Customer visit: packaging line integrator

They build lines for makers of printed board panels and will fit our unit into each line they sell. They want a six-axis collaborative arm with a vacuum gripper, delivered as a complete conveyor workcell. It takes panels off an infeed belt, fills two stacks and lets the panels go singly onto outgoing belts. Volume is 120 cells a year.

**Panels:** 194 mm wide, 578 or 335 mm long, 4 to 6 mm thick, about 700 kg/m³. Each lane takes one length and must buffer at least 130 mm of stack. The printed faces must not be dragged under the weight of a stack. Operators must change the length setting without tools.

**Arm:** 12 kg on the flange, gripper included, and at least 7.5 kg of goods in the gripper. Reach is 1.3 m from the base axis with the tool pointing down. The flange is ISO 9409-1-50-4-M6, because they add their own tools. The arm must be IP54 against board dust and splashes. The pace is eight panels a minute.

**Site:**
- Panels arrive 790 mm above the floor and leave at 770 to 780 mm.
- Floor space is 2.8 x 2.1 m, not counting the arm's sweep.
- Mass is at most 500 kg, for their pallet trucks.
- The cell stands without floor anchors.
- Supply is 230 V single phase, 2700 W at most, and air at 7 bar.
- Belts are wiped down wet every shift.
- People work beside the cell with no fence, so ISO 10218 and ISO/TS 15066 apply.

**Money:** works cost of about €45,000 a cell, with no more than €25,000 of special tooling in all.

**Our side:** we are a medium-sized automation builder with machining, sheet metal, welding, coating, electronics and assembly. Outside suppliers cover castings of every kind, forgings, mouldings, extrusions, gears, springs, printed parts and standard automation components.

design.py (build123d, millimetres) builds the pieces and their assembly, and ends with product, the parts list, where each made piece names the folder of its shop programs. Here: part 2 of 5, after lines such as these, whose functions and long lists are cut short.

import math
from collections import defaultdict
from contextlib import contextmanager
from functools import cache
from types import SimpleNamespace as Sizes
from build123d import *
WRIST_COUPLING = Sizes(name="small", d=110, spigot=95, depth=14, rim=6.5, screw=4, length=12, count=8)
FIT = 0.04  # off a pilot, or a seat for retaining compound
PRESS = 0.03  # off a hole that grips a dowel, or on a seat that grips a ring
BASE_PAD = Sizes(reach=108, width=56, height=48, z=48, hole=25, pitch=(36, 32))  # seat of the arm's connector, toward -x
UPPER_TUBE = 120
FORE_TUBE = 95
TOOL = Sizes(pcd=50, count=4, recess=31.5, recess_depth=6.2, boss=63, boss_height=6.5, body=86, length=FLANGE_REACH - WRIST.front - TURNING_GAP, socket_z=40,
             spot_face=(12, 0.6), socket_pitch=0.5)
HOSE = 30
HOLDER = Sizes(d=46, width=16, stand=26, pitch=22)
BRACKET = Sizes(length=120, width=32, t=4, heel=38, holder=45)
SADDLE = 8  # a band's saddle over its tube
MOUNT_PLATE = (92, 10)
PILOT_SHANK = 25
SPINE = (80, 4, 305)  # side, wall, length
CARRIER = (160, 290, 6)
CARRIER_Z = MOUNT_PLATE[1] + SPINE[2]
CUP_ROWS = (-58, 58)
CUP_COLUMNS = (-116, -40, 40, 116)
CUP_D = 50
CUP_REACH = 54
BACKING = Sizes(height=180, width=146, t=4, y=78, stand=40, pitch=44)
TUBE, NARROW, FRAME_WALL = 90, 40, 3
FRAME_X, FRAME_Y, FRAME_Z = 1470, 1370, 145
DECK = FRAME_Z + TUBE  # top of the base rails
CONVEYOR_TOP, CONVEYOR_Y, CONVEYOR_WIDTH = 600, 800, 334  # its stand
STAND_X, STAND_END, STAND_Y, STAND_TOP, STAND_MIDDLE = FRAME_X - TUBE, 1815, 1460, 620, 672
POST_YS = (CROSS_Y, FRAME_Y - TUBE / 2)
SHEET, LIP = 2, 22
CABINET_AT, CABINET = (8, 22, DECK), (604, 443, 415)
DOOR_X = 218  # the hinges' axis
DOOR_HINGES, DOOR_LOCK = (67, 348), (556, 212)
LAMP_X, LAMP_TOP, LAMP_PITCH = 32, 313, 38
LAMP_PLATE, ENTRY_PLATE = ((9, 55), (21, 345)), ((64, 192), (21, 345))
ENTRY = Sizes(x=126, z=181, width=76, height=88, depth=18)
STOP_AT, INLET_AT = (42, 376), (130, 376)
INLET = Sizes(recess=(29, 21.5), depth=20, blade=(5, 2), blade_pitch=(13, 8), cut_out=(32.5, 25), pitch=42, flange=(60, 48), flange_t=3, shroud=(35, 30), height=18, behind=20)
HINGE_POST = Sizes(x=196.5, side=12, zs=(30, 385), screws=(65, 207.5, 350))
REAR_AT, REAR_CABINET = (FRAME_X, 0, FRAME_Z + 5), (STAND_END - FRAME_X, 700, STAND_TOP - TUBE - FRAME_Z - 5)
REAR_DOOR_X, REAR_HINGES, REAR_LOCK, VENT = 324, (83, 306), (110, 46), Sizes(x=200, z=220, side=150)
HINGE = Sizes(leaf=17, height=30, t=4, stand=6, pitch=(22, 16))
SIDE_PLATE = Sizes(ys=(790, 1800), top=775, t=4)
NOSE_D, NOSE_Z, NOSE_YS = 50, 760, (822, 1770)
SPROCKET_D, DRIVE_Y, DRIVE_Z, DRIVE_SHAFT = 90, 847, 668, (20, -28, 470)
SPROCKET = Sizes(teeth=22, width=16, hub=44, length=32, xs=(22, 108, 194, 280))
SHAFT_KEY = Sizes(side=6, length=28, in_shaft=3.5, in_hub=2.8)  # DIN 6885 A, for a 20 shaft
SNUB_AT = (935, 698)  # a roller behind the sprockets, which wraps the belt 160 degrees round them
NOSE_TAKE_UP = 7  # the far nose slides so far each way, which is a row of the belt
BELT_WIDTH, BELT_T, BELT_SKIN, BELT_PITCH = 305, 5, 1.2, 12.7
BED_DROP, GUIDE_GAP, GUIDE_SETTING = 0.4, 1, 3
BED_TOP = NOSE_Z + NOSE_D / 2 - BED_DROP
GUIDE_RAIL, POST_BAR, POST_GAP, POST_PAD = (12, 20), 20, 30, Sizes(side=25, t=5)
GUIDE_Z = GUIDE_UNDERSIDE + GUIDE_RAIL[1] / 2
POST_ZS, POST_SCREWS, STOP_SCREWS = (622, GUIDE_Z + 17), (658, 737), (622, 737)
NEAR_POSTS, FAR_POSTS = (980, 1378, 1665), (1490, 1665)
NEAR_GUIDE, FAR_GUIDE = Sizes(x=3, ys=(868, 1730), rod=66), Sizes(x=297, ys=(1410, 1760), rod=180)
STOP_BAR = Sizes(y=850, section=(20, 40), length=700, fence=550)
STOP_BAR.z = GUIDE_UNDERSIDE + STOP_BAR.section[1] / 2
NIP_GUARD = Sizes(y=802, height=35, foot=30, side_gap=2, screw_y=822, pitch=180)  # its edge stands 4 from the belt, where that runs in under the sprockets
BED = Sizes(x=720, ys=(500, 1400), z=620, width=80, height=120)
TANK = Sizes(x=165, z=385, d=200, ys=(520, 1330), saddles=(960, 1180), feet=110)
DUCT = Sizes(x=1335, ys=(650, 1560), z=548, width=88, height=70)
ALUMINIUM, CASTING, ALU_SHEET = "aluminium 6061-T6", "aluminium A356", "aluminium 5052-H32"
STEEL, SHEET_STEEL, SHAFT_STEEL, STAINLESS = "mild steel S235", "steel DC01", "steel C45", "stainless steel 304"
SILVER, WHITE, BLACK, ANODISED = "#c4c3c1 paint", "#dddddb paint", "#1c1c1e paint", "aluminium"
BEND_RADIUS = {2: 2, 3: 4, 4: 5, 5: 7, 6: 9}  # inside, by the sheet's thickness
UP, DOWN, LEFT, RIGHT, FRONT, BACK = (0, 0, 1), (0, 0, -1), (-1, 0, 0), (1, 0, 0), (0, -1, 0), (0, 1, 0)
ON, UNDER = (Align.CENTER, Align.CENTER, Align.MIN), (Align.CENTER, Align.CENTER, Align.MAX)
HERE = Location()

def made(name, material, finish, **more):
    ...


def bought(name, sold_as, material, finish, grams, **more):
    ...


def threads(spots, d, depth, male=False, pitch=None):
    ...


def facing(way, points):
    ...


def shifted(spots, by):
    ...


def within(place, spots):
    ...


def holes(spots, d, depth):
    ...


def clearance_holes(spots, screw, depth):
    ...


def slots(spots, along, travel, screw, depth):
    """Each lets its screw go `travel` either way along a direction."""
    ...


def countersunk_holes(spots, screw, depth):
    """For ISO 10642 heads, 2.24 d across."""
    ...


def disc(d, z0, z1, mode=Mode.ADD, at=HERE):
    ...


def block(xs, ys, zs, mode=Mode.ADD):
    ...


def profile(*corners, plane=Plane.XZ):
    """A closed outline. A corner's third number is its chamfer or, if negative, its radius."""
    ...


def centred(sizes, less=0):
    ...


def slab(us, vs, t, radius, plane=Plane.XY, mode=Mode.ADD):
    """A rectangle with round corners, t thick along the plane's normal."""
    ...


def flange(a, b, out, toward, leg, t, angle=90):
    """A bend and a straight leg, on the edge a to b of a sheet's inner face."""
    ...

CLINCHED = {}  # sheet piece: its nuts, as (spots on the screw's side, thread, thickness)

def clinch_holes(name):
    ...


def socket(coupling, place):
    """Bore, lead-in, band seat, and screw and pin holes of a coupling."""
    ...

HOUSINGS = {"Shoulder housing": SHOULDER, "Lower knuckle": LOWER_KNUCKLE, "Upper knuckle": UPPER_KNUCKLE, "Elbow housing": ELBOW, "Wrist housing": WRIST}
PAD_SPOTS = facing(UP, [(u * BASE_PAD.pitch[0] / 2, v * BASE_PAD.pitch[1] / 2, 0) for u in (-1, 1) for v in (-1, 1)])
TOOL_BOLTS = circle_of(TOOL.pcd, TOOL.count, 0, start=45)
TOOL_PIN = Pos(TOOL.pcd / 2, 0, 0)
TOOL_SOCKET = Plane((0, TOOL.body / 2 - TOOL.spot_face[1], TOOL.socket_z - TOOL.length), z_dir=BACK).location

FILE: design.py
def make_tool_flange():
    """z = 0 is the face for the tool."""
    c, low = WRIST_COUPLING, -TOOL.length
    with BuildPart() as cup:
        revolve(profile((0, -TOOL.recess_depth), (TOOL.recess / 2, -TOOL.recess_depth), (TOOL.recess / 2, 0, 0.5), (TOOL.boss / 2, 0, 0.5), (TOOL.boss / 2, -TOOL.boss_height),
                        (TOOL.body / 2, -TOOL.boss_height, -2), (TOOL.body / 2, low + 29), (c.d / 2, low + 19), (c.d / 2, low), (c.spigot / 2 - 3, low), (c.spigot / 2 - 3, low + 18),
                        (TOOL.body / 2 - 5, low + 25), (TOOL.body / 2 - 5, -16), (0, -16)), Axis.Z)
        socket(c, Pos(0, 0, low) * Rot(180, 0, 0))
        holes(TOOL_BOLTS, 6, 13)  # blind, so that the flange stays sealed
        holes([TOOL_PIN], 6, 7)
        holes(shifted([TOOL_SOCKET], 1), TOOL.spot_face[0], 1)  # flat, for the socket's seal
        holes([TOOL_SOCKET], 8, 7)
    return cup.part


def make_tool_socket():
    with BuildPart() as plug:
        revolve(profile((1.5, -7), (4, -7), (4, 0), (5.5, 0), (5.5, 3), (4, 3), (4, 10), (1.5, 10)), Axis.Z)
    return plug.part


def make_arm_connector():
    """The bulkhead housing with its hood latched on."""
    with BuildPart() as plug:
        slab((-24, 24), (-22, 22), 4, 3)
        slab((-14, 14), (-19, 19), 26, 3)
        slab((-23, 23), (-21, 21), 62, 6, Plane.XY.offset(26))
        for side in (-1, 1):
            block((side * 22, side * 27), (-12, 12), (28, 52))  # latches
        disc(38, 88, 100)
        revolve(profile((0, 100), (20, 100), (20, 122, -10), (0, 122)), Axis.Z)
        clearance_holes(shifted(PAD_SPOTS, 4), 4, 4)
        holes(shifted(PAD_SPOTS, 90), 9, 86)
    return plug.part


for name in (*HOUSINGS, "Base housing"):
    made(name, CASTING, SILVER)
for name in ("Root collar", "Top collar", "Elbow collar", "Forearm collar", "Upper arm tube", "Forearm tube"):
    made(name, ALUMINIUM, SILVER)
made("Tool flange", ALUMINIUM, ANODISED)
bought("Tool socket", "M8 panel socket, 4 poles, 48 V 2 A and CAN, fixing thread M8 x 0.5", "brass C360", "nickel", 8, threads=threads([HERE], 8, 7, male=True, pitch=TOOL.socket_pitch))
bought("Cable bush", f"silicone sleeving {BASE_PAD.hole - 3} x 1.5, cut to length", "silicone", "white rubber", 2.5)
bought("Arm connector", "heavy-duty rectangular connector with hood and gland, 48 V 60 A, IP65", "zinc", "#8d8d92 paint", 260)


# ================================================================ hose holders and gripper
SADDLE_SPOTS = facing(UP, [(x, 0, 0) for x in (-12, 12)])
HOLDER_SPOTS = facing(DOWN, [(x * HOLDER.pitch / 2, 0, 0) for x in (-1, 1)])


def make_tube_band(d):
    """A worm-drive band with a tapped saddle; z = 0 is the saddle's face, the tube lies along y below it."""
    axis = Pos(0, 0, -SADDLE - d / 2) * Rot(90, 0, 0)
    with BuildPart() as band:
        disc(d + 1.6, -6, 6, at=axis)
        block((-17, 17), (-6, 6), (-SADDLE - 4, 0))
        disc(9, -11, 11, at=axis * Rot(0, 0, 150) * Pos(d / 2 + 4.6, 0, 0) * Rot(90, 0, 0))  # worm
        disc(d, -11, 11, Mode.SUBTRACT, axis)
        holes(SADDLE_SPOTS, 5, 7.5)
    return band.part


def make_hose_bracket():
    b = BRACKET
    with BuildPart() as strip:
        slab((-b.heel, b.length - b.heel), (-b.width / 2, b.width / 2), b.t, 4)
        clearance_holes(shifted(SADDLE_SPOTS, b.t), 5, b.t)
        clearance_holes(within(Pos(b.holder, 0, 0), HOLDER_SPOTS), 4, b.t)
        clearance_holes(facing(UP, [(x, y, b.t) for x in (-28, 0, 23, 45, 70) for y in (-10, 10)]), 4, b.t)  # other places for the holder
    return strip.part


def make_hose_holder():
    with BuildPart() as holder:
        ring = Pos(0, 0, HOLDER.stand) * Rot(90, 0, 0)
        disc(HOLDER.d, -HOLDER.width / 2, HOLDER.width / 2, at=ring)
        block((-17, 17), (-HOLDER.width / 2, HOLDER.width / 2), (0, 14))
        block((-6, 6), (-6, 6), (HOLDER.stand, HOLDER.stand + HOLDER.d / 2 + 6))  # catch
        disc(HOSE + 3, -HOLDER.width, HOLDER.width, Mode.SUBTRACT, ring)
        holes(HOLDER_SPOTS, 4, 10)
    return holder.part


BASE_BRACKET = Sizes(length=105, width=26, height=36, t=5)
BASE_HOLDER = Plane((BASE_BRACKET.length - 28, BASE_BRACKET.width / 2 + BEND_RADIUS[BASE_BRACKET.t] + BASE_BRACKET.t, 24), x_dir=RIGHT, z_dir=BACK).location


def make_base_bracket():
    """Lies under one of the base's bolts, at its origin."""
    b = BASE_BRACKET
    with BuildPart() as angle:
        block((-8, b.length - 8), (-b.width / 2, b.width / 2), (0, b.t))
        flange((2, b.width / 2, b.t), (b.length - 8, b.width / 2, b.t), BACK, UP, b.height - BEND_RADIUS[b.t] - b.t, b.t)
        clearance_holes([Pos(0, 0, b.t)], 8, b.t)
        clearance_holes(within(BASE_HOLDER, shifted(HOLDER_SPOTS, b.t)), 4, b.t)
    return angle.part


CUP_SPOTS = facing(UP, [(x, y, CARRIER_Z + CARRIER[2]) for x in CUP_ROWS for y in CUP_COLUMNS])
STAND_SPOTS = facing(UP, [(x * BACKING.pitch / 2, 0, 0) for x in (-1, 1)])
UNIT_SPOTS = facing(UP, [(x, 0, 0) for x in (-18, 18)])  # the two screws of a valve, ejector or switch
SPINE_SIDE, SPINE_TOP = (dict(x_dir=UP, z_dir=way) for way in (BACK, RIGHT))
VALVE_AT = Plane((-14, SPINE[0] / 2, 118), **SPINE_SIDE).location
EJECTOR_AT = Plane((4, SPINE[0] / 2, 212), **SPINE_SIDE).location
SWITCH_AT = Plane((SPINE[0] / 2, 14, 205), **SPINE_TOP).location
HOSE_END_AT = Plane((12, SPINE[0] / 2, 46), x_dir=RIGHT, z_dir=BACK).location


def make_gripper_mount():
    side, t = MOUNT_PLATE
    with BuildPart() as plate:
        slab((-side / 2, side / 2), (-side / 2, side / 2), t, 8)
        clearance_holes(shifted(TOOL_BOLTS, t), 6, t)
        holes(shifted([TOOL_PIN], t), 6 - PRESS, t)
        holes([Pos(0, 0, t)], PILOT_SHANK, t)
    return plate.part


def make_tool_pilot():
    """Pressed into the mount; it centres the gripper in the flange's recess."""
    head, shank = (TOOL.recess - FIT) / 2, (PILOT_SHANK + FIT) / 2
    with BuildPart() as plug:
        revolve(profile((0, -5), (head, -5, 0.5), (head, 0), (shank, 0), (shank, MOUNT_PLATE[1] - 1, 0.5), (0, MOUNT_PLATE[1] - 1)), Axis.Z)
    return plug.part


def make_gripper_spine():
    side, wall, length = SPINE
    with BuildPart() as tube:
        slab((-side / 2, side / 2), (-side / 2, side / 2), length, wall + 1, Plane.XY.offset(MOUNT_PLATE[1]))
        slab((wall - side / 2, side / 2 - wall), (wall - side / 2, side / 2 - wall), length, 1, Plane.XY.offset(MOUNT_PLATE[1]), Mode.SUBTRACT)
        for place in (VALVE_AT, EJECTOR_AT, SWITCH_AT, HOSE_END_AT):
            holes(within(place, UNIT_SPOTS), 4, wall)
    return tube.part


def make_gripper_plate():
    height, width, t = CARRIER
    with BuildPart() as plate:
        slab((-height / 2, height / 2), (-width / 2, width / 2), t, 10, Plane.XY.offset(CARRIER_Z))
        disc(64, CARRIER_Z, CARRIER_Z + t, Mode.SUBTRACT)  # the key reaches the flange's screws through here
        holes(CUP_SPOTS, 10.5, t)
        for side in (-1, 1):
            holes(within(Pos(0, side * BACKING.y, CARRIER_Z + t), STAND_SPOTS), 4, t)
    return plate.part


def make_backing_plate():
    """Steadies the goods that the cups draw against it."""
    b = BACKING
    with BuildPart() as plate:
        slab((-b.height / 2, b.height / 2), (-b.width / 2, b.width / 2), b.t, 12)
        holes(facing(UP, [(x, y - b.y, b.t) for x in CUP_ROWS for y in CUP_COLUMNS[2:]]), CUP_D + 4, b.t)
        countersunk_holes(shifted(STAND_SPOTS, b.t), 4, b.t)
    return plate.part


def make_vacuum_cup():
    r = CUP_D / 2
    with BuildPart() as cup:
        revolve(profile((2.5, 14), (12, 14), (12, 18), (r, 26), (r, 29), (16, 34), (r, 40), (r, 42), (17, 45), (r, CUP_REACH - 1), (r, CUP_REACH), (r - 3, CUP_REACH), (2.5, 44)), Axis.Z)
    return cup.part


def make_cup_stem():
    with BuildPart() as stem:
        revolve(profile((1.5, -42), (4, -42), (4, -28), (5, -28), (5, 0), (9, 0), (9, 14), (2.5, 14), (2.5, 22), (1.5, 22)), Axis.Z)
    return stem.part


def make_air_unit(length, width, height, ports):
    """A valve, ejector, switch or distributor with push-in ports on its face, held by two screws through its body."""
    with BuildPart() as unit:
        slab((-length / 2, length / 2), (-width / 2, width / 2), height, 3)
        with Locations(*[(x, y, height) for x, y in ports]):
            Cylinder(5.5, 10, align=ON)
        holes(facing(UP, [(x, y, height + 10) for x, y in ports]), 6.2, 9)
        clearance_holes(shifted(UNIT_SPOTS, height), 4, height)
    return unit.part


def make_hose_end():
    """The hose comes in at the -x end, and its air line leaves at the other. The module in it switches the valve and reads the vacuum switch."""
    with BuildPart() as end:
        slab((-36, 66), (-24, 24), 52, 3)
        disc(HOSE + 1, -36, -24, Mode.SUBTRACT, Pos(0, 0, 30) * Rot(0, 90, 0))
        clearance_holes(shifted(UNIT_SPOTS, 52), 4, 52)
        holes(shifted(UNIT_SPOTS, 52), 8, 40)
    return end.part


for d in (UPPER_TUBE, FORE_TUBE):
    bought(f"Tube band {d}", f"worm-drive band clamp {d} x 12 with tapped saddle", STAINLESS, "#8f8d84 steel", 70, flexible=True, threads=threads(SADDLE_SPOTS, 5, 7.5))
made("Hose bracket", STAINLESS, "stainless")
made("Base bracket", STAINLESS, "stainless")
bought("Hose holder", "hinged holder in which a 30 mm hose slides", "PA6", "black plastic", 20, threads=threads(HOLDER_SPOTS, 4, 10))
for name in ("Gripper mount", "Tool pilot", "Gripper spine", "Gripper plate", "Backing plate"):
    made(name, ALUMINIUM, ANODISED)
bought("Vacuum cup", "vacuum bellows cup 50, NBR, on an M10 stem with a tee", "rubber NBR", "black rubber", 18)
bought("Cup stem", "vacuum bellows cup 50, NBR, on an M10 stem with a tee", "aluminium 6061-T6", "nickel", 22, threads=threads([HERE], 10, 28, male=True))
bought("Backing spacer", f"aluminium spacer 12 x 4.3 x {BACKING.stand}", ALUMINIUM, ANODISED, 10)
bought("Gripper valve", "twin solenoid valve on one inlet: a bistable 3/2 for suction and a normally closed 2/2 for blow-off, three coils, 24 V 2 W", ALUMINIUM, "#b9ab92 paint", 140)
bought("Ejector", "vacuum ejector, nozzle 1.5, with non-return valve, pneumatic air-saving control, and a distributor with a throttled blow-off port", ALUMINIUM, "#b4b6aa paint", 160)
bought("Vacuum switch", "vacuum switch, 24 V, PNP", "PBT-GF30", "#c9c9cc plastic", 45)
bought("Hose end", "end block for a 30 mm hose, with a CAN module that terminates the bus, 48 V in, three 24 V outputs and one input", "PA6", "#26292b plastic", 130)


# ================================================================ cabinets
def sheet(xs, ys, zs, inward=UP, flanges=(), t=SHEET):
    """A flat that fills the box, and flanges (side, height, from, to) bent toward `inward`; their outer faces lie on the box's sides."""
    spans, thin = [list(xs), list(ys), list(zs)], [abs(v) for v in inward].index(1)
    for side, *_ in flanges:
        spans[[abs(v) for v in side].index(1)][sum(side) > 0] -= (BEND_RADIUS[t] + t) * sum(side)
    block(*spans)
    for side, height, *reach in flanges:
        across = [abs(v) for v in side].index(1)
        along, ends = 3 - thin - across, [[0, 0, 0], [0, 0, 0]]
        for end, value in zip(ends, reach or spans[along]):
            end[thin], end[across], end[along] = spans[thin][sum(inward) > 0], spans[across][sum(side) > 0], value
        flange(*ends, side, inward, height - BEND_RADIUS[t] - t, t)


def behind(spots, outer=SHEET, d=4):
    """Clinch nuts in the sheet that lies behind an outer piece."""
    return shifted(spots, -outer), d, SHEET


def on_front(points, y=0):
    return facing(FRONT, [(x, y, z) for x, z in points])


CAB_W, CAB_D, CAB_H = CABINET
SEAM = 13  # screws from a cabinet's edge
SIDE_SEAMS = [(y, z) for y in (92, CAB_D / 2, CAB_D - 92) for z in (SEAM, CAB_H - SEAM)] + [(y, z) for y in (SEAM + 2, CAB_D - SEAM - 2) for z in (72, CAB_H / 2, CAB_H - 72)]
CABINET_SEAMS = {LEFT: facing(LEFT, [(0, y, z) for y, z in SIDE_SEAMS]), RIGHT: facing(RIGHT, [(CAB_W, y, z) for y, z in SIDE_SEAMS]),
                 FRONT: on_front([(x, z) for x in (18, 90, 170) for z in (SEAM, CAB_H - SEAM)]),
                 BACK: facing(BACK, [(x, CAB_D, z) for x in (60, CAB_W / 2, CAB_W - 60) for z in (SEAM, CAB_H - SEAM)])}
FLOOR_BOLTS = facing(UP, [(37, 120, SHEET), (37, 400, SHEET), (542, 23, SHEET), (542, 400, SHEET)])
LAMPS = [("Red lamp", "#e0182d plastic"), ("Green lamp", "#0c7a55 plastic"), ("White lamp", "#f4f4ff plastic"), ("Reset button", "black plastic"),
         ("Mode switch", "black plastic"), ("Air switch", "black plastic"), ("Key switch", "nickel"), ("Service socket", "black plastic")]
LAMP_SPOTS = on_front([(LAMP_X, LAMP_TOP - k * LAMP_PITCH) for k in range(len(LAMPS))], -SHEET)
LAMP_PLATE_SPOTS = on_front([(x, z) for x in (LAMP_PLATE[0][0] + 5, LAMP_PLATE[0][1] - 5) for z in (LAMP_PLATE[1][0] + 6, LAMP_PLATE[1][1] - 6)], -SHEET)
ENTRY_PLATE_SPOTS = on_front([(128 + u * x, 183 + v * z) for u in (-1, 1) for v in (-1, 1) for x, z in ((54, 154), (46, 118), (46, 86), (58, 66))], -SHEET)
ENTRY_PLACE, INLET_PLACE = (Plane((x, y, z), x_dir=RIGHT, z_dir=FRONT).location for x, y, z in ((ENTRY.x, -SHEET, ENTRY.z), (INLET_AT[0], 0, INLET_AT[1])))
ENTRY_SPOTS = facing(UP, [(0, v * (ENTRY.height / 2 + 6), 4) for v in (-1, 1)])
INLET_SPOTS = facing(UP, [(u * INLET.pitch / 2, 0, INLET.flange_t) for u in (-1, 1)])
HINGE_POST_SPOTS = on_front([(HINGE_POST.x, z) for z in HINGE_POST.screws])
LID_BUTTONS = facing(UP, [(322 + k * 45, 72, CAB_H) for k in range(4)])
GUARDED_AT, BEACON_AT, PANEL_AT, PENDANT_AT = (Pos(x, y, CAB_H) for x, y in ((514, 78), (568, 256), (420, 190), (122, 200)))
PANEL_SIZE = (232, 165)
PANEL_SPOTS = facing(DOWN, [(u * 104, v * 70, 0) for u in (-1, 1) for v in (-1, 1)])
# By the cable that each grips: its thread and its place
GLANDS = {d: (thread, *facing(BACK, [(x, CAB_D, z)])) for d, thread, x, z in ((14, 20, 150, 235), (8, 20, 185, 235), (6, 12, 250, 215), (4, 12, 220, 210), (3, 12, 340, 100))}
BUNDLE_EXITS = facing(BACK, [(570, CAB_D, z) for z in (60, 125)])  # the hose, and the lines to the wire tray
# Name: size, and place on the floor, where their nuts lie between the frame's rails
CABINET_UNITS = {"Arm supply": ((130, 280, 85), (130, 250)), "Controller": ((110, 240, 190), (315, 270)), "Logic supply": ((60, 130, 115), (417, 330)),
                 "Safety contactor": ((90, 90, 100), (425, 160)), "Arm breaker": ((36, 90, 80), (228, 160)), "Branch fuses": ((45, 110, 90), (228, 320)),
                 "Buffer battery": ((60, 110, 90), (490, 330)), "Mains breaker": ((36, 70, 80), (491, 160))}
REAR_UNITS = {"Belt drive unit": ((110, 220, 170), (200, 380)), "Valve island": ((70, 200, 70), (55, 400)), "Dump valve": ((56, 70, 110), (290, 475)),
              "Air service unit": ((56, 150, 130), (290, 325)), "Low regulator": ((40, 60, 70), (55, 175))}
EARTH_BAR = Sizes(at=Pos(255, 85, SHEET), ways=8, pitch=11, side=12)
EARTH_BAR_SPOTS = facing(UP, [(u * 52, 0, 2) for u in (-1, 1)])
EARTH_WAYS = facing(UP, [((k - (EARTH_BAR.ways - 1) / 2) * EARTH_BAR.pitch, 0, EARTH_BAR.side) for k in range(EARTH_BAR.ways)])


def ear_spots(size):
    return facing(UP, [(0, v * (size[1] / 2 + 9), 2) for v in (-1, 1)])


def hinge_places(x, zs, leaf):
    """z out of the cabinet, y along the pin; the leaf on +x is the door's."""
    return [Plane((x, 0, z), x_dir=leaf, z_dir=FRONT).location for z in zs]


def leaf_spots(side):
    return facing(UP, [(side * HINGE.pitch[0] / 2, v * HINGE.pitch[1] / 2, HINGE.t) for v in (-1, 1)])


def hinge_nuts(places, side):
    return behind([p * s for p in places for s in leaf_spots(side)], HINGE.t)


def ear_nuts(units):
    return [s for size, (x, y) in units.values() for s in within(Pos(x, y, 0), ear_spots(size))], 4, SHEET


FRONT_HINGES, BACK_HINGES = hinge_places(DOOR_X, DOOR_HINGES, RIGHT), hinge_places(REAR_DOOR_X, REAR_HINGES, LEFT)
FRONT_LOCK = Plane((DOOR_LOCK[0], 0, DOOR_LOCK[1]), x_dir=RIGHT, z_dir=FRONT).location
BACK_LOCK = Plane((REAR_LOCK[0], 0, REAR_LOCK[1]), x_dir=DOWN, z_dir=FRONT).location
ALL_SEAMS = [s for spots in CABINET_SEAMS.values() for s in spots]
WALL_SEAMS = [s for s in ALL_SEAMS if LIP < s.position.Z < CAB_H - LIP]
CLINCHED |= {"Cabinet floor": [behind([s for s in ALL_SEAMS if s.position.Z < LIP]), ear_nuts(CABINET_UNITS), behind(within(EARTH_BAR.at, EARTH_BAR_SPOTS))],
             "Cabinet lid": [behind([s for s in ALL_SEAMS if s.position.Z > CAB_H - LIP])],
             "Cabinet back": [behind([s for s in WALL_SEAMS if s.position.Y > LIP])],
             "Cabinet front": [behind([s for s in WALL_SEAMS if s.position.Y < LIP and s.position.X < LIP]), hinge_nuts(FRONT_HINGES, -1),
                               behind(LAMP_PLATE_SPOTS + ENTRY_PLATE_SPOTS, d=3), behind(within(INLET_PLACE, INLET_SPOTS), INLET.flange_t, 3)],
             "Door post": [behind([s for s in WALL_SEAMS if s.position.Y < LIP and s.position.X > LIP])],
             "Cabinet door": [hinge_nuts(FRONT_HINGES, 1)],
             "Entry plate": [behind(within(ENTRY_PLACE, ENTRY_SPOTS), 4)]}
# Air comes in low through a filter fan and leaves high through a grille
FAN_PLACE, OUTLET_PLACE = (Plane((x, CAB_D, z), x_dir=RIGHT, z_dir=BACK).location for x, z in ((110, 112), (285, 315)))
VENT_SPOTS = facing(DOWN, [(u * 66, v * 66, 0) for u in (-1, 1) for v in (-1, 1)])
EARTH_STUDS = {"Cabinet lid": facing(DOWN, [(260, 60, CAB_H - SHEET)]), "Cabinet front": facing(BACK, [(185, SHEET, 370)]), "Cabinet door": facing(BACK, [(260, SHEET, 130)]),
               "Cabinet floor": facing(UP, [(365, 55, SHEET)])}


def vent_holes(place):
    slab((-58, 58), (-58, 58), -SHEET, 3, Plane(place), Mode.SUBTRACT)
    clearance_holes(within(place, shifted(VENT_SPOTS, SHEET)), 4, SHEET)


TRAY_FLANGES = [(side, LIP) for side in (LEFT, RIGHT, FRONT, BACK)]


def make_cabinet_floor():
    with BuildPart() as tray:
        sheet((SHEET, CAB_W - SHEET), (SHEET, CAB_D - SHEET), (0, SHEET), UP, TRAY_FLANGES)
        clinch_holes("Cabinet floor")
        clearance_holes(FLOOR_BOLTS, 6, SHEET)
    return tray.part


def make_cabinet_lid():
    with BuildPart() as tray:
        sheet((SHEET, CAB_W - SHEET), (SHEET, CAB_D - SHEET), (CAB_H - SHEET, CAB_H), DOWN, TRAY_FLANGES)
        clinch_holes("Cabinet lid")
        holes([*LID_BUTTONS, GUARDED_AT, BEACON_AT], 22.4, SHEET)
        slab((-92, 92), (-58, 58), -SHEET, 3, Plane(PANEL_AT), Mode.SUBTRACT)
        clearance_holes(within(PANEL_AT, shifted(PANEL_SPOTS, SHEET)), 4, SHEET)
    return tray.part


def make_cabinet_side():
    with BuildPart() as wall:
        slab((0, CAB_D), (0, CAB_H), SHEET, 2, Plane.YZ)
        clearance_holes(CABINET_SEAMS[LEFT], 4, SHEET)
    return wall.part


def make_cabinet_back():
    with BuildPart() as wall:
        sheet((SHEET, CAB_W - SHEET), (CAB_D - SHEET, CAB_D), (0, CAB_H), FRONT, [(side, LIP + 2, LIP + 2, CAB_H - LIP - 2) for side in (LEFT, RIGHT)])
        clearance_holes(CABINET_SEAMS[BACK], 4, SHEET)
        clinch_holes("Cabinet back")
        for thread, spot in GLANDS.values():
            holes([spot], thread + 0.4, SHEET)
        holes(BUNDLE_EXITS, 50, SHEET)
        for place in (FAN_PLACE, OUTLET_PLACE):
            vent_holes(place)
    return wall.part


def make_cabinet_front():
    with BuildPart() as wall:
        sheet((SHEET, DOOR_X - 1), (0, SHEET), (0, CAB_H), BACK, [(LEFT, LIP + 2, LIP + 2, CAB_H - LIP - 2)])
        clearance_holes(CABINET_SEAMS[FRONT] + HINGE_POST_SPOTS, 4, SHEET)
        clinch_holes("Cabinet front")
        slab((LAMP_X - 17, LAMP_X + 17), (LAMP_TOP - 7.5 * LAMP_PITCH, LAMP_TOP + 18), -SHEET, 8, Plane.XZ, Mode.SUBTRACT)
        slab((-34, 34), (-56, 56), -2 * SHEET, 3, Plane(ENTRY_PLACE), Mode.SUBTRACT)
        slab(*centred(INLET.cut_out), -SHEET, 2, Plane(INLET_PLACE), Mode.SUBTRACT)
        holes(on_front([STOP_AT]), 22.4, SHEET)
    return wall.part


def make_hinge_post():
    """Stiffens the front's edge behind the door's hinges"""
    p = HINGE_POST
    with BuildPart() as bar:
        block((p.x - p.side / 2, p.x + p.side / 2), (SHEET, SHEET + p.side), p.zs)
        holes(shifted(HINGE_POST_SPOTS, -SHEET), 4, p.side)
    return bar.part


def make_door_post():
    with BuildPart() as angle:
        sheet((DOOR_LOCK[0] + 22, CAB_W - SHEET), (SHEET, 2 * SHEET), (LIP + 2, CAB_H - LIP - 2), BACK, [(RIGHT, LIP)])
        clinch_holes("Door post")
    return angle.part


def make_cabinet_door():
    with BuildPart() as door:
        slab((DOOR_X + 1, CAB_W - SHEET - 1.5), (4, CAB_H), -SHEET, 2, Plane.XZ)
        clinch_holes("Cabinet door")
        holes([FRONT_LOCK], 22.4, SHEET)
    return door.part

def make_lamp_plate():
    with BuildPart() as plate:
        slab(*LAMP_PLATE, SHEET, 3, Plane.XZ)
        holes(LAMP_SPOTS, 22.4, SHEET)  # IEC 60947-5-1, 22 mm devices
        clearance_holes(LAMP_PLATE_SPOTS, 3, SHEET)
    return plate.part


def make_entry_plate():
    with BuildPart() as plate:
        slab(*ENTRY_PLATE, SHEET, 3, Plane.XZ)
        slab((-32, 32), (-38, 38), -SHEET, 3, Plane(ENTRY_PLACE), Mode.SUBTRACT)
        clinch_holes("Entry plate")
        clearance_holes(ENTRY_PLATE_SPOTS, 3, SHEET)
    return plate.part


REAR_W, REAR_D, REAR_H = REAR_CABINET
REAR_FLOOR_SEAMS = facing(RIGHT, [(REAR_W, y, SEAM) for y in (130, 350, 580)])
REAR_BACK_SEAMS = facing(RIGHT, [(REAR_W, REAR_D - SEAM - 2, z) for z in (120, 300)]) + facing(BACK, [(x, REAR_D, SEAM) for x in (40, REAR_W / 2, REAR_W - 40)])
REAR_FLOOR_BOLTS = facing(RIGHT, [(2 * SHEET, y, LIP + 18) for y in (130, 220, 580)])
REAR_WALL_BOLTS = facing(RIGHT, [(SHEET, y, z) for y in (TUBE / 2, STAND_MIDDLE - 20) for z in (130, 330)])
REAR_ROOF_BOLTS = facing(DOWN, [(REAR_W - 25, y, REAR_H - SHEET) for y in (130, 350, 580)])
REAR_ENTRY = facing(LEFT, [(0, 290, 318)])
VENT_PLACE = Plane((VENT.x, 0, VENT.z), x_dir=RIGHT, z_dir=FRONT).location
CLINCHED |= {"Rear outer wall": [hinge_nuts(BACK_HINGES, -1)], "Rear door": [hinge_nuts(BACK_HINGES, 1)],
             "Rear floor": [behind(REAR_FLOOR_SEAMS + REAR_BACK_SEAMS[2:]), ear_nuts(REAR_UNITS)], "Rear back": [behind(REAR_BACK_SEAMS[:2])]}


def make_rear_inner_wall():
    with BuildPart() as wall:
        slab((0, REAR_D), (0, REAR_H), SHEET, 2, Plane.YZ)
        clearance_holes(REAR_WALL_BOLTS + shifted(REAR_FLOOR_BOLTS, -SHEET), 6, SHEET)
        holes(REAR_ENTRY, 70, SHEET)
    return wall.part


def make_rear_outer_wall():
    with BuildPart() as wall:
        sheet((REAR_W - SHEET, REAR_W), (0, REAR_D), (0, REAR_H), LEFT, [(UP, 40, 8, REAR_D - 30), (FRONT, REAR_W - REAR_DOOR_X - 1, 0, REAR_H - 8)])
        clearance_holes(REAR_FLOOR_SEAMS + REAR_BACK_SEAMS, 4, SHEET)
        clearance_holes(REAR_ROOF_BOLTS, 6, SHEET)
        clinch_holes("Rear outer wall")
    return wall.part


def make_rear_floor():
    with BuildPart() as tray:
        sheet((SHEET, REAR_W - SHEET), (SHEET, REAR_D - SHEET), (0, SHEET), UP, [(LEFT, LIP + 30), (RIGHT, LIP), (FRONT, LIP + 2), (BACK, LIP)])
        clinch_holes("Rear floor")
        clearance_holes(REAR_FLOOR_BOLTS, 6, SHEET)
    return tray.part


def make_rear_back():
    with BuildPart() as wall:
        sheet((SHEET, REAR_W - SHEET), (REAR_D - SHEET, REAR_D), (0, REAR_H), FRONT, [(RIGHT, LIP + 2, LIP + 2, REAR_H - 8)])
        clearance_holes(REAR_BACK_SEAMS[2:], 4, SHEET)
        clinch_holes("Rear back")
    return wall.part


def make_rear_door():
    with BuildPart() as door:
        slab((SHEET + 1.5, REAR_DOOR_X - 1), (0, REAR_H - 3), -SHEET, 2, Plane.XZ)
        clinch_holes("Rear door")
        holes([BACK_LOCK], 22.4, SHEET)
        vent_holes(VENT_PLACE)
    return door.part


def make_vent(fan=False):
    half = VENT.side / 2
    with BuildPart() as grille:
        slab((-half, half), (-half, half), 10, 5)
        for k in range(12):
            block((-57, 57), (k * 10 - 57.5, k * 10 - 53), (0, 10), Mode.SUBTRACT)
        holes(VENT_SPOTS, 4, 9)
        if fan:  # its frame, without the rotor
            slab((-57.5, 57.5), (-57.5, 57.5), -27, 4)
            disc(110, 0, -27, Mode.SUBTRACT)
    return grille.part


def make_hinge_leaf(side):
    """side -1 has the outer knuckles and the pin, side 1 the middle knuckle."""
    h, pin = HINGE, Pos(0, 0, HINGE.stand) * Rot(90, 0, 0)
    spans = [(-h.height / 2, -5.2), (5.2, h.height / 2)] if side < 0 else [(-5, 5)]
    with BuildPart() as leaf:
        block((side * 5.4, side * h.leaf), (-h.height / 2, h.height / 2), (0, h.t))
        for low, high in spans:
            disc(10, low, high, at=pin)
            block((side * 1, side * 6), (low, high), (0, h.t))
        disc(4 if side < 0 else 4.1, -6, 6, Mode.ADD if side < 0 else Mode.SUBTRACT, pin)
        countersunk_holes(leaf_spots(side), 4, h.t)
    return leaf.part


def make_lock_body(knob):
    with BuildPart() as body:
        if knob:
            disc(32, 0, 4)
        else:
            slab((-15, 15), (-19, 19), 4, 3)
        disc(22, 0, -12)
        disc(14.1, 4, -12, Mode.SUBTRACT)
    return body.part


def make_lock_insert(knob):
    with BuildPart() as insert:
        disc(14, -12.2, 4.2)
        revolve(profile((0, 4.2), *([(19, 4.2), (19, 22, -5), (0, 22)] if knob else [(8.5, 4.2), (8.5, 6), (0, 6)])), Axis.Z)
        block((-4, 4), (-4, 4), (-15, -12))
        holes([Pos(0, 0, -15) * Rot(180, 0, 0)], 6, 10)
    return insert.part


def make_lock_tongue():
    with BuildPart() as tongue:
        extrude(profile((-9, -15.2), (21, -15.2), (21, -7.6), (35, -7.6), (35, -4.6), (18, -4.6), (18, -12.2), (-9, -12.2)), amount=8, both=True)
        block((-4.05, 4.05), (-4.05, 4.05), (-16, -12), Mode.SUBTRACT)
    return tongue.part


def make_panel_device(d, height):
    """A lamp, button or switch for a 22 mm hole; its terminals are at the back."""
    with BuildPart() as device:
        revolve(profile((0, -34), (10, -34), (10, -12), (11, -12), (11, 0), (d / 2, 0), (d / 2, 3), (d / 2 - 3, 3), (d / 2 - 3, height, -2), (0, height)), Axis.Z)
    return device.part


def make_stop_body():
    with BuildPart() as body:
        revolve(profile((0, -44), (10, -44), (10, -12), (11, -12), (11, 0), (28, 0), (28, 4), (19, 7), (17, 18), (0, 18)), Axis.Z)
    return body.part


def make_stop_head():
    with BuildPart() as head:
        revolve(profile((0, 18), (17, 18), (17, 34, -5), (0, 34)), Axis.Z)
    return head.part


def make_switch_guard():
    with BuildPart() as guard:
        slab((-28, 28), (-28, 28), 42, 6)
        block((-20, 20), (-30, 20), (8, 42), Mode.SUBTRACT)
        disc(22, 0, -12)
    return guard.part


def make_switch_handle():
    with BuildPart() as handle:
        slab((-14, 14), (-14, 14), 26, 4, Plane.XY.offset(8))
    return handle.part


def make_beacon_foot():
    with BuildPart() as foot:
        revolve(profile((0, -12), (11, -12), (11, 0), (30, 0), (30, 6), (16, 8), (16, 24), (7, 24), (7, 82), (18, 82), (23, 135), (0, 135)), Axis.Z)
        disc(42, -14, 14, at=Pos(0, 0, 42) * Rot(90, 0, 0))  # the stem's swivel
        disc(10, -31, 31, at=Pos(0, 0, 42) * Rot(0, 90, 0))  # its wings
    return foot.part


def make_beacon_lens():
    with BuildPart() as lens:
        revolve(profile((0, 135), (23, 135), (21, 215, -4), (0, 215)), Axis.Z)
    return lens.part


def make_inlet():
    i, (w, h), (across, up) = INLET, (size / 2 for size in INLET.flange), (pitch / 2 for pitch in INLET.blade_pitch)
    floor = i.height - i.depth
    with BuildPart() as inlet:
        extrude(profile((0, -h, -4), (w, -h / 2, -4), (w, h / 2, -4), (0, h, -4), (-w, h / 2, -4), (-w, -h / 2, -4), plane=Plane.XY), amount=i.flange_t, dir=UP)
        slab(*centred(i.shroud), i.height, 3)
        slab(*centred(i.cut_out, 0.4), -i.behind, 2)
        slab(*centred(i.recess), i.depth, 3, Plane.XY.offset(floor), Mode.SUBTRACT)
        for x, y, length in ((-across, -up, 14), (across, -up, 14), (0, up, 17)):  # the earth blade meets first
            with Locations((x, y, floor)):
                Box(*i.blade, length, align=ON)
        clearance_holes(INLET_SPOTS, 3, i.flange_t)
    return inlet.part


def make_entry_frame():
    e = ENTRY
    with BuildPart() as frame:
        slab((-e.width / 2, e.width / 2), (-e.height / 2, e.height / 2), e.depth, 3)
        slab((-8, 8), (-e.height / 2 - 11, e.height / 2 + 11), 4, 3)
        with Locations((0, 0, e.depth)), GridLocations(17, 20, 4, 4):
            Box(13, 15, 6, mode=Mode.SUBTRACT)  # blind grommets
        clearance_holes(ENTRY_SPOTS, 4, 4)
    return frame.part


def make_operator_panel():
    w, d = PANEL_SIZE
    with BuildPart() as panel:
        slab((-w / 2, w / 2), (-d / 2, d / 2), 9, 8)
        slab((-91, 91), (-57, 57), -32, 3)
        block((-80, 80), (-50, 50), (8, 9), Mode.SUBTRACT)
        holes(PANEL_SPOTS, 4, 8.6)
    return panel.part


def make_screen(w, d):
    with BuildPart() as glass:
        Box(w, d, 1, align=ON)
    return glass.part


PENDANT_HEIGHT = 48


def make_pendant():
    """Lies on its back: a flat face over a belly that narrows downward."""
    with BuildPart() as pendant:
        for z, w, d, r in ((0, 130, 180, 40), (18, 168, 235, 48), (36, 196, 280, 52), (PENDANT_HEIGHT, 190, 272, 50)):
            with BuildSketch(Plane.XY.offset(z)):
                RectangleRounded(w, d, r)
        loft()
        block((-65, 65), (-50, 110), (PENDANT_HEIGHT - 1, PENDANT_HEIGHT), Mode.SUBTRACT)
        disc(20, PENDANT_HEIGHT, PENDANT_HEIGHT + 26, at=Pos(15, -85))  # key switch
        disc(22, 70, 118, at=Pos(0, -70, 18) * Rot(0, 90, 0))  # cable outlet
    return pendant.part


def make_pendant_stop():
    with BuildPart() as head:
        revolve(profile((0, 0), (10, 0), (10, 6), (14, 6), (14, 18, -3), (0, 18)), Axis.Z)
    return head.part


def make_grommet(hole):
    r, bore, lip = hole / 2, hole / 2 - 2.5, hole / 2 + 1.5
    with BuildPart() as grommet:
        revolve(profile((bore, 2), (lip, 2, -1), (lip, 0), (r, 0), (r, -SHEET), (lip, -SHEET), (lip, -SHEET - 2, -1), (bore, -SHEET - 2)), Axis.Z)
    return grommet.part


def make_cable_gland(cable_d):
    """Tightened on its cable."""
    r = GLANDS[cable_d][0] / 2
    with BuildPart() as gland:
        revolve(profile((0, -9), (r, -9), (r, 16), (r + 1.5, 16), (r + 1.5, 23, -4), (0, 23)), Axis.Z)
        for z, height in ((0, 5), (8, 8)):
            with BuildSketch(Plane.XY.offset(z)):
                RegularPolygon(r + 2, 6, major_radius=False)
            extrude(amount=height)
        disc(cable_d + 0.2, -9, 23, Mode.SUBTRACT)
    return gland.part


def make_cabinet_unit(size):
    w, d, h = size
    with BuildPart() as unit:
        slab((-w / 2, w / 2), (-d / 2, d / 2), h, 3)
        slab((-w / 3, w / 3), (-d / 2 - 16, d / 2 + 16), 2, 3)
        block((-w / 2 + 6, w / 2 - 6), (-d / 2, -d / 2 + 14), (h - 16, h), Mode.SUBTRACT)  # terminals
        clearance_holes(ear_spots(size), 4, 2)
    return unit.part


def make_earth_bar():
    """One spring terminal for each protective conductor."""
    b = EARTH_BAR
    with BuildPart() as bar:
        Box(b.ways * b.pitch + 2, b.side, b.side, align=ON)
        slab((-58, 58), (-b.side / 2, b.side / 2), 2, 3)
        holes(EARTH_WAYS, 4.2, 8)
        clearance_holes(EARTH_BAR_SPOTS, 4, 2)
    return bar.part


for name in ("Cabinet floor", "Cabinet lid", "Cabinet side", "Cabinet back", "Cabinet front", "Door post", "Cabinet door", "Rear inner wall", "Rear outer wall", "Rear floor", "Rear back", "Rear door"):
    made(name, SHEET_STEEL, WHITE)
made("Hinge post", STEEL, "zinc steel")
made("Lamp plate", SHEET_STEEL, BLACK)
made("Entry plate", SHEET_STEEL, BLACK)
NECK = threads([HERE], 22, 12, male=True)
for name, finish in LAMPS:
    rating = "spring return, changeover contacts 60 V 3 A" if name == "Key switch" else "24 V"
    bought(name, f"{name.lower()} for a 22 mm hole, {rating}", "PC", finish, 25, threads=NECK)
bought("Lid button", "lit push button for a 22 mm hole, 24 V", "PC", "#8f9be0 plastic", 25, threads=NECK)
bought("Panel nut", "panel nut M22 x 1.5", "PA6", "black plastic", 3, threads=threads([Pos(0, 0, 5)], 22, 5))
bought("Stop body", "emergency stop button, 22 mm, 2 NC, 24 V 6 A", "PC", "#e8b410 plastic", 50, threads=NECK)
bought("Stop head", "emergency stop button, 22 mm, 2 NC, 24 V 6 A", "PC", "#c8321e plastic", 12)
bought("Switch guard", "main switch with guard, 230 V 20 A", "PC", "#ecd416 plastic", 70, threads=NECK)
bought("Switch handle", "main switch with guard, 230 V 20 A", "PC", "#c8321e plastic", 12)
bought("Beacon foot", "signal beacon on a swivel foot, 24 V 2 W", "PC", "#2a211d plastic", 120, threads=NECK)
bought("Beacon lens", "signal beacon on a swivel foot, 24 V 2 W", "PC", "#ffcf70 plastic", 40)
bought("Inlet", "flanged appliance inlet IEC 60320 C20, 230 V 16 A", "PA6 V0", "black plastic", 30)
bought("Entry frame", "cable entry frame with 16 blind grommets", "PA6", "#232325 plastic", 90)
bought("Operator panel", "touch panel 7 inch, 24 V 8 W", "PC-ABS", "#55585a plastic", 650, threads=threads(PANEL_SPOTS, 4, 8.6))
bought("Panel screen", "touch panel 7 inch, 24 V 8 W", "glass", "#c9dcf0 plastic", 40)
bought("Pendant", "teach pendant 8 inch with stop button, 24 V 10 W", "PC-ABS", "#474d53 plastic", 1100)
bought("Pendant screen", "teach pendant 8 inch with stop button, 24 V 10 W", "glass", "#c2dcea plastic", 50)
bought("Pendant stop", "teach pendant 8 inch with stop button, 24 V 10 W", "PC", "#c8321e plastic", 10)
bought("Arm supply", "enclosed power supply 230 V to 48 V 42 A, 2000 W, with brake chopper", ALU_SHEET, ANODISED, 2600)
bought("Controller", "robot controller with safety logic and fieldbus, 24 V 60 W", SHEET_STEEL, "#3c3f44 paint", 2800)
bought("Logic supply", "enclosed power supply 230 V to 24 V 20 A, 480 W", ALU_SHEET, ANODISED, 1100)
bought("Mains breaker", "two-pole circuit breaker 230 V, C 16 A", "PA6 V0", "#c9c9cc plastic", 230)
bought("Safety contactor", "twin safety contactor, two in series with three poles each and mirror contacts, 48 V 50 A, coils 24 V", "PA6 V0", "#d9b21c plastic", 800)
bought("Arm breaker", "electronic DC circuit breaker 48 V, two channels, 32 A and 2 A", "PA6 V0", "#c9c9cc plastic", 220)
bought("Branch fuses", "electronic fuse block, eight channels, 24 V, each set from 1 to 12 A", "PA6 V0", "#c9c9cc plastic", 250)
bought("Buffer battery", "DC back-up module 24 V 2 A, with a sealed lead battery, charger and fuse", "PA6 V0", "#3c3f44 plastic", 1100)
bought("Earth bar", f"earth bar with {EARTH_BAR.ways} spring terminals for 6 mm2", "brass C360", "brass", 95)
bought("Air service unit", "air preparation unit: lockable shut-off that vents, filter-regulator for 6 bar, and a branch with two outlets", ALUMINIUM, ANODISED, 1100)
bought("Dump valve", "monitored safety exhaust valve 3/2, 24 V", ALUMINIUM, "#d9b21c paint", 700)
bought("Low regulator", "twin pressure regulator with reverse flow and exhaust throttles, preset and sealed at 1.5 bar", ALUMINIUM, ANODISED, 280)
bought("Belt drive unit", "five-channel belt drive unit, 24 V 15 A", SHEET_STEEL, "#3c3f44 paint", 1500)
bought("Valve island", "valve island, seven solenoid valves 5/2 and one 5/3 with a vented centre, 24 V", ALUMINIUM, ANODISED, 1400)
for hole in (50, 70):
    bought(f"Grommet {hole}", f"open grommet for a {hole} hole in 2 mm sheet", "rubber EPDM", "black rubber", round(0.09 * hole, 1))
for d, (thread, _) in GLANDS.items():
    bought(f"Cable gland {d}", f"cable gland M{thread} x 1.5", "PA6", "black plastic", thread // 2, threads=threads([HERE], thread, 9, male=True))
    bought(f"Gland nut M{thread}", f"lock nut M{thread} x 1.5", "PA6", "black plastic", thread / 10, threads=threads([Pos(0, 0, 5)], thread, 5))
bought("Vent", "filter grille 150", "ABS", "#d6d6d2 plastic", 140, threads=threads(VENT_SPOTS, 4, 9))
bought("Filter fan", "filter fan 150, 24 V 4 W, 60 m3/h", "ABS", "#d6d6d2 plastic", 320, threads=threads(VENT_SPOTS, 4, 9))
bought("Hinge leaf", "surface hinge 34 x 30, 180 degrees", "zinc", BLACK, 14)
bought("Hinge door leaf", "surface hinge 34 x 30, 180 degrees", "zinc", BLACK, 11)
for name, sold_as, finish in (("Lock", "quarter-turn lock 22 with key insert", "chrome"), ("Knob lock", "quarter-turn lock 22 with knob", "black plastic")):
    bought(f"{name} body", sold_as, "zinc", BLACK, 30, threads=NECK)
    bought(f"{name} insert", sold_as, "zinc", finish, 20, threads=threads([Pos(0, 0, -15) * Rot(180, 0, 0)], 6, 10))
bought("Lock tongue", "cranked cam 35 for a quarter-turn lock", STEEL, "zinc steel", 18)


# ================================================================ blue conveyor, tank, transfer bed and duct
def belt_outline(wheels, offset):
    """Round wheels (u, v, radius), listed anticlockwise; one with a negative radius presses on the belt from outside."""
    touches = []
    for (u0, v0, r0), (u1, v1, r1) in zip(wheels, wheels[1:] + wheels[:1]):
        touches.append(math.atan2(v1 - v0, u1 - u0) - math.acos((r0 - r1) / math.hypot(u1 - u0, v1 - v0)))
    ends = []
    with BuildSketch() as outline:
        with BuildLine():
            for (u, v, r), start, end in zip(wheels, touches[-1:] + touches[:-1], touches):
                wrap = math.degrees(end - start) % 360
                ends.append(CenterArc((u, v), abs(r + offset), math.degrees(start) + 180 * (r < 0), wrap - 360 * (r < 0)))
            for before, after in zip(ends, ends[1:] + ends[:1]):
                Line(before @ 1, after @ 0)
        make_face()
    return outline.sketch


def make_belt(wheels, t, width, pitch=None):
    outer, inner = belt_outline(wheels, t), belt_outline(wheels, 0)
    with BuildPart() as belt:
        extrude(outer, amount=width, dir=UP)
        if pitch:
            rim = outer.faces()[0].outer_wire()
            count = round(rim.length / pitch)
            with Locations(*[Plane(rim @ u, x_dir=rim % u, z_dir=UP) for u in ((k + 0.3) / count for k in range(count))]):
                Box(BELT_SKIN, 2 * (BELT_T - t), width, align=ON)  # the grid's ribs
        extrude(inner, amount=width, dir=UP, mode=Mode.SUBTRACT)
    return belt.part


BLUE_WHEELS = [(DRIVE_Y, DRIVE_Z, SPROCKET_D / 2), (*SNUB_AT, -NOSE_D / 2 - BELT_T), (NOSE_YS[1], NOSE_Z, NOSE_D / 2), (NOSE_YS[0], NOSE_Z, NOSE_D / 2)]
INSIDE = CONVEYOR_WIDTH - 2 * SIDE_PLATE.t
BED_SCREWS, TIES = [(y, NOSE_Z) for y in (900, 1200, 1560)], ((1270, 628), (1320, 628), (1720, 640))
BEARING_PITCH = 71
BEARING_SCREWS = [(DRIVE_Y + u * BEARING_PITCH / 2, DRIVE_Z) for u in (-1, 1)]
GEAR_SCREWS = [(DRIVE_Y + u * 30, DRIVE_Z + v * 30) for u in (-1, 1) for v in (-1, 1)]
CONVEYOR_BOLTS = {x: facing(UP, [(x, y, CONVEYOR_TOP + SIDE_PLATE.t) for y in (930, 1090, 1250)]) for x in (NARROW / 2, CONVEYOR_WIDTH - NARROW / 2)}


def on_left(points, x=0):
    return facing(LEFT, [(x, y, z) for y, z in points])


def on_right(points, x=CONVEYOR_WIDTH):
    return facing(RIGHT, [(x, y, z) for y, z in points])


SPARE_SLOTS, SPARE_TRAVEL = on_left([(y, 744) for y in (1226, 1577)]), 16
INFEED = Sizes(length=35, width=16, t=12)  # the socket by which the machine upstream is told to send goods
INFEED_AT = Plane((0, 1712, 766), x_dir=UP, z_dir=LEFT).location
NIP_GUARD_BOLTS = facing(UP, [((CONVEYOR_WIDTH + u * NIP_GUARD.pitch) / 2, NIP_GUARD.screw_y, CONVEYOR_TOP + SHEET) for u in (-1, 1)])
CLINCHED |= {"Near side plate": [(on_left([(y, z) for y in NEAR_POSTS for z in POST_SCREWS] + [(STOP_BAR.y, z) for z in STOP_SCREWS]), 6, SIDE_PLATE.t)],
             "Far side plate": [(on_right([(y, z) for y in FAR_POSTS for z in POST_SCREWS]), 6, SIDE_PLATE.t)],
             "Belt bed": [behind(on_left(BED_SCREWS) + on_right(BED_SCREWS), SIDE_PLATE.t)]}  # hardened nuts, for stainless sheet


def make_conveyor_side(near):
    t = SIDE_PLATE.t
    xs, face = ((0, t), on_left) if near else ((CONVEYOR_WIDTH - t, CONVEYOR_WIDTH), on_right)
    with BuildPart() as plate:
        sheet(xs, SIDE_PLATE.ys, (CONVEYOR_TOP, SIDE_PLATE.top), RIGHT if near else LEFT, [(DOWN, NARROW, CONVEYOR_Y + 100, FRAME_Y - 90)], t)
        clearance_holes([s for spots in CONVEYOR_BOLTS.values() for s in spots], 6, t)
        clearance_holes(face([(NOSE_YS[0], NOSE_Z), SNUB_AT, *TIES]), 6, t)
        slots(face([(NOSE_YS[1], NOSE_Z)]), BACK, NOSE_TAKE_UP, 6, t)
        clearance_holes(face(BED_SCREWS), 4, t)
        holes(face([(DRIVE_Y, DRIVE_Z)]), 26, t)
        clinch_holes("Near side plate" if near else "Far side plate")
        if near:
            clearance_holes(face(BEARING_SCREWS), 8, t)
            slots(SPARE_SLOTS, BACK, SPARE_TRAVEL, 6, t)
            holes(within(INFEED_AT, SENSOR_SPOTS), 3, t)
        else:
            clearance_holes(face(GEAR_SCREWS), 6, t)
    return plate.part


def make_nip_guard():
    """Shuts the wedge between the belt and the stand's end."""
    g, inset = NIP_GUARD, SIDE_PLATE.t + NIP_GUARD.side_gap
    with BuildPart() as angle:
        sheet((inset, CONVEYOR_WIDTH - inset), (g.y, g.y + SHEET), (CONVEYOR_TOP, CONVEYOR_TOP + g.height), BACK, [(DOWN, g.foot)])
        clearance_holes(NIP_GUARD_BOLTS, 6, SHEET)
    return angle.part


def make_infeed_socket():
    i = INFEED
    with BuildPart() as box:
        slab((-i.width / 2, i.width / 2), (-i.length / 2, i.length / 2), i.t, 2)
        disc(12, i.t, i.t + 8)
        holes([Pos(0, 0, i.t + 8)], 8.5, 8)
        clearance_holes(shifted(SENSOR_SPOTS, i.t), 3, i.t)
    return box.part


def make_belt_bed():
    """The belt's top run slides on it"""
    t = SIDE_PLATE.t
    with BuildPart() as channel:
        sheet((t, t + INSIDE), (NOSE_YS[0] + 40, NOSE_YS[1] - 40), (BED_TOP - SHEET, BED_TOP), DOWN, [(LEFT, 36), (RIGHT, 36)])
        clinch_holes("Belt bed")
    return channel.part


def end_spots(length):
    return [Rot(180, 0, 0), Pos(0, 0, length)]


def make_tapped_rod(d, length, screw, depth, ends=2):
    with BuildPart() as rod:
        disc(d, 0, length)
        holes(end_spots(length)[:ends], screw, depth)
    return rod.part


# Along the drive shaft: the keys of the sprockets, and the gear motor's
KEY_PLACES = [Plane((0, DRIVE_SHAFT[0] / 2 - SHAFT_KEY.in_shaft, x - DRIVE_SHAFT[1]), x_dir=UP, z_dir=BACK).location
              for x in (*[x + SPROCKET.length / 2 for x in SPROCKET.xs], CONVEYOR_WIDTH + 81)]


def make_drive_shaft():
    d, start, end = DRIVE_SHAFT
    with BuildPart() as shaft:
        disc(d, 0, end - start)
        with BuildSketch(*[Plane(place) for place in KEY_PLACES]):
            SlotOverall(SHAFT_KEY.length - PRESS, SHAFT_KEY.side - PRESS)
        extrude(amount=SHAFT_KEY.side, mode=Mode.SUBTRACT)
    return shaft.part


def make_shaft_key():
    with BuildPart() as key:
        with BuildSketch():
            SlotOverall(SHAFT_KEY.length, SHAFT_KEY.side)
        extrude(amount=SHAFT_KEY.side)
    return key.part


def keyed_bore(length):
    half = SHAFT_KEY.side / 2 + 0.02
    disc(DRIVE_SHAFT[0] + 0.05, 0, length, Mode.SUBTRACT)
    block((-half, half), (0, DRIVE_SHAFT[0] / 2 + SHAFT_KEY.in_hub), (0, length), Mode.SUBTRACT)


def make_nose_roller():
    with BuildPart() as shell:
        revolve(profile((7.55, 2), (NOSE_D / 2, 2, 2), (NOSE_D / 2, INSIDE - 2, 2), (7.55, INSIDE - 2)), Axis.Z)
    return shell.part


def set_screw_spot(radius, z):
    return Plane((radius, 0, z), z_dir=RIGHT).location


def make_sprocket():
    """The key drives it; the set screw only keeps it in its track. It is drawn to the belt's underside, without the tips that enter the belt"""
    s = SPROCKET
    with BuildPart() as wheel:
        with BuildSketch():
            Circle(SPROCKET_D / 2)
            with PolarLocations(SPROCKET_D / 2, s.teeth):
                Circle(0.28 * BELT_PITCH, mode=Mode.SUBTRACT)
        extrude(amount=s.width)
        disc(s.hub, s.width, s.length)
        keyed_bore(s.length)
        holes([set_screw_spot(s.hub / 2, 24)], 6, 13)
    return wheel.part


def make_flange_bearing():
    with BuildPart() as housing:
        with BuildSketch():
            SlotOverall(90, 24)
            Circle(27.5)
        extrude(amount=8)
        revolve(profile((0, 8), (26, 8), (26, 17, -5), (0, 17)), Axis.Z)
        disc(30.1, 0, 17, Mode.SUBTRACT)
        clearance_holes(facing(UP, [(u * BEARING_PITCH / 2, 0, 8) for u in (-1, 1)]), 8, 8)
    return housing.part


def make_flange_bearing_ring():
    with BuildPart() as ring:
        disc(30, 0, 27)
        disc(DRIVE_SHAFT[0] + 0.05, 0, 27, Mode.SUBTRACT)
        holes([set_screw_spot(15, 22)], 5, 6)
    return ring.part


GEAR_SPOTS = facing(DOWN, [(u * 30, v * 30, 0) for u in (-1, 1) for v in (-1, 1)])


def make_gearmotor():
    """Worm gear on a flange; x along the conveyor, z along the drive shaft."""
    with BuildPart() as case:
        disc(104, 0, 12)
        disc(76, 12, 42)
        slab((-48, 48), (-52, 62), 78, 8, Plane.XY.offset(42))
        for z in range(52, 115, 10):
            block((-48, -43), (-52, 62), (z, z + 4), Mode.SUBTRACT)  # fins
        disc(80, 48, 220, at=Pos(0, 20, 81) * Rot(0, 90, 0))
        disc(34.1, 0, 120, Mode.SUBTRACT)
        holes(GEAR_SPOTS, 6, 11)
    return case.part


def make_gearmotor_output():
    with BuildPart() as sleeve:
        disc(34, 1, 120.5)
        disc(40, 120.5, 136)
        keyed_bore(136)
        holes([set_screw_spot(20, 128)], 6, 11)
    return sleeve.part


def make_guide_post():
    half, (low, high) = POST_BAR / 2, POST_ZS
    with BuildPart() as post:
        block((-half, half), (-half, half), (low, high))
        slots(on_left([(0, z) for z in POST_SCREWS], -half), UP, GUIDE_SETTING, 6, POST_BAR)
        holes(on_left([(0, GUIDE_Z)], -half), 10.2, POST_BAR)
        holes([Pos(0, 0, high)], 6, high - GUIDE_Z)
    return post.part


def make_stop_post():
    half = POST_BAR / 2
    with BuildPart() as post:
        block((-half, half), (-half, half), (STOP_SCREWS[0] - 11, STOP_BAR.z + 11))
        slots(on_left([(0, z) for z in STOP_SCREWS], -half), UP, GUIDE_SETTING, 6, POST_BAR)
        clearance_holes(on_left([(0, STOP_BAR.z)], -half), 6, POST_BAR)
    return post.part


def make_post_pad():
    half, t = POST_PAD.side / 2, POST_PAD.t
    with BuildPart() as pad:
        slab((-half, half), (-half, half), t, 2)
        clearance_holes([Pos(0, 0, t)], 6, t)
    return pad.part


def make_star_knob(screw, stud):
    with BuildPart() as knob:
        revolve(profile((0, -stud), (screw / 2, -stud), (screw / 2, 0), (10, 0), (10, 12), (23, 16), (23, 26, -4), (0, 26)), Axis.Z)
        with Locations((0, 0, 10)), PolarLocations(27, 5):
            Cylinder(9, 17, align=ON, mode=Mode.SUBTRACT)
    return knob.part


def make_thumb_screw():
    with BuildPart() as screw:
        revolve(profile((0, -60), (3, -60), (3, 0), (7, 0), (7, 8), (13, 8), (13, 17, -3), (0, 17)), Axis.Z)
    return screw.part


def make_guide_rail(guide, posts):
    t, height = GUIDE_RAIL
    with BuildPart() as rail:
        block((0, t), guide.ys, (-height / 2, height / 2))
        countersunk_holes(on_right([(y, 0) for y in posts], t) if guide is NEAR_GUIDE else on_left([(y, 0) for y in posts]), 5, t)
    return rail.part


SENSOR_SPOTS = facing(UP, [(0, y, 0) for y in (-12.5, 12.5)])
BAR_SPOTS = facing(UP, [(0, y, 0) for y in (-9, 9)])
BAR_HALF = STOP_BAR.section[0] / 2
BRACKET_T = 4
# Both sensors look across and down at the middle of the goods on the near guide: one 10 behind the stop bar, at those that have stopped,
# the other from the fence's end, at those that come. A bracket tilts 8 degrees each way about its lower screw, which moves the spot across the belt
SENSOR_BRACKET = Sizes(width=36, below=16, above=22, swing=2.5, body_x=-4)
SENSORS = {"Sensor bracket": Sizes(x=320, y=STOP_BAR.y + BAR_HALF, rise=48, dip=17, face=Pos(0, 0, BRACKET_T)),
           "Tall sensor bracket": Sizes(x=STOP_BAR.length + BAR_HALF, y=STOP_BAR.y - BAR_HALF + STOP_BAR.fence, rise=78, dip=9, face=Rot(180, 0, 0))}
for eye in SENSORS.values():
    eye.place = Plane((eye.x, eye.y, STOP_BAR.z), x_dir=LEFT, z_dir=BACK).location
    eye.aim = Pos(SENSOR_BRACKET.body_x, eye.rise) * Rot(0, 0, -eye.dip) * eye.face
STOP_SENSOR, FENCE_SENSOR = SENSORS.values()
FENCE_YS, FENCE_RISE = (930, 1280), STOP_BAR.z - BED.z - BED.height
FENCE_FOOT, FENCE_SCREW = Pos(20, 0, BRACKET_T), *on_right([(0, FENCE_RISE)], BRACKET_T)


def make_stop_bar():
    b, (w, h) = STOP_BAR, STOP_BAR.section
    with BuildPart() as bar:
        block((0, b.length), (b.y - w / 2, b.y + w / 2), (b.z - h / 2, b.z + h / 2))
        holes(on_left([(b.y, b.z)]) + on_right([(b.y, b.z)], b.length), 6, 18)
        holes(within(STOP_SENSOR.place, BAR_SPOTS), 4, w)
    return bar.part


def make_fence():
    b, (w, h) = STOP_BAR, STOP_BAR.section
    with BuildPart() as bar:
        block((b.length, b.length + w), (b.y - w / 2, b.y - w / 2 + b.fence), (b.z - h / 2, b.z + h / 2))
        clearance_holes(on_left([(b.y, b.z)], b.length), 6, w)
        holes(on_left([(y, b.z) for y in FENCE_YS], b.length), 6, w)
        holes(within(FENCE_SENSOR.place, BAR_SPOTS), 4, 12)
    return bar.part


def make_fence_bracket():
    with BuildPart() as angle:
        sheet((0, BRACKET_T), (-20, 20), (0, FENCE_RISE + 15), RIGHT, [(DOWN, 38)], BRACKET_T)
        clearance_holes([FENCE_FOOT], 6, BRACKET_T)
        slots([FENCE_SCREW], UP, GUIDE_SETTING, 6, BRACKET_T)
    return angle.part


def make_sensor_bracket(eye):
    b, (lower, upper) = SENSOR_BRACKET, shifted(BAR_SPOTS, BRACKET_T)
    with BuildPart() as strip:
        slab((-b.width / 2, b.width / 2), (-b.below, eye.rise + b.above), BRACKET_T, 3)
        clearance_holes([lower], 4, BRACKET_T)
        slots([upper], RIGHT, b.swing, 4, BRACKET_T)
        holes(within(eye.aim, SENSOR_SPOTS), 3, BRACKET_T)
    return strip.part


def make_sensor():
    with BuildPart() as sensor:
        slab((-6, 14), (-17.5, 17.5), 11, 2)
        disc(9, 0, 2, at=Pos(14, 0, 5.5) * Rot(0, 90, 0))  # lens
        clearance_holes(shifted(SENSOR_SPOTS, 11), 3, 11)
    return sensor.part


def seat_spots(x, z, way):
    return facing(way, [(x, y + v * 50, z) for y in POST_YS for v in (-1, 1)])


def bed_section():
    """Outline and hollow of the profile, about its middle: three slots on each side."""
    w, h = BED.width / 2, BED.height / 2
    side = [(w, -h)] + [(w - u, z + v) for z in (-40, 0, 40) for u, v in ((0, -4), (6, -4), (6, 4), (0, 4))] + [(w, h)]
    return side + [(-u, -v) for u, v in side], [(u * (w - 10), v * (h - 7)) for u, v in ((1, -1), (1, 1), (-1, 1), (-1, -1))]


def make_bed_profile():
    """Along x, with its middle on the axis."""
    length, (outline, hollow) = BED.ys[1] - BED.ys[0], bed_section()
    with BuildPart() as beam:
        extrude(profile(*outline, plane=Plane.YZ), amount=length, dir=RIGHT)
        extrude(profile(*hollow, plane=Plane.YZ), amount=length, dir=RIGHT, mode=Mode.SUBTRACT)
        holes(within(BED_PLACE.inverse(), seat_spots(BED.x, BED.z, DOWN) + [p * FENCE_FOOT * Pos(0, 0, -4) for p in FENCE_PLACES]), 6, 7)
    return beam.part


BED_PLACE = Pos(BED.x, BED.ys[0], BED.z + BED.height / 2) * Rot(0, 0, 90)
FENCE_PLACES = [Pos(STOP_BAR.length + STOP_BAR.section[0], y, BED.z + BED.height) for y in FENCE_YS]
TANK_BOLTS = facing(UP, [(TANK.x + u * TANK.feet, y, DECK + 5) for u in (-1, 1) for y in TANK.saddles])
DUCT_END_SPOTS = [(u * 25, 14) for u in (-1, 1)]
DUCT_LENGTH = DUCT.ys[1] - DUCT.ys[0]
DUCT_AT = Pos(DUCT.x, DUCT.ys[0], DUCT.z)
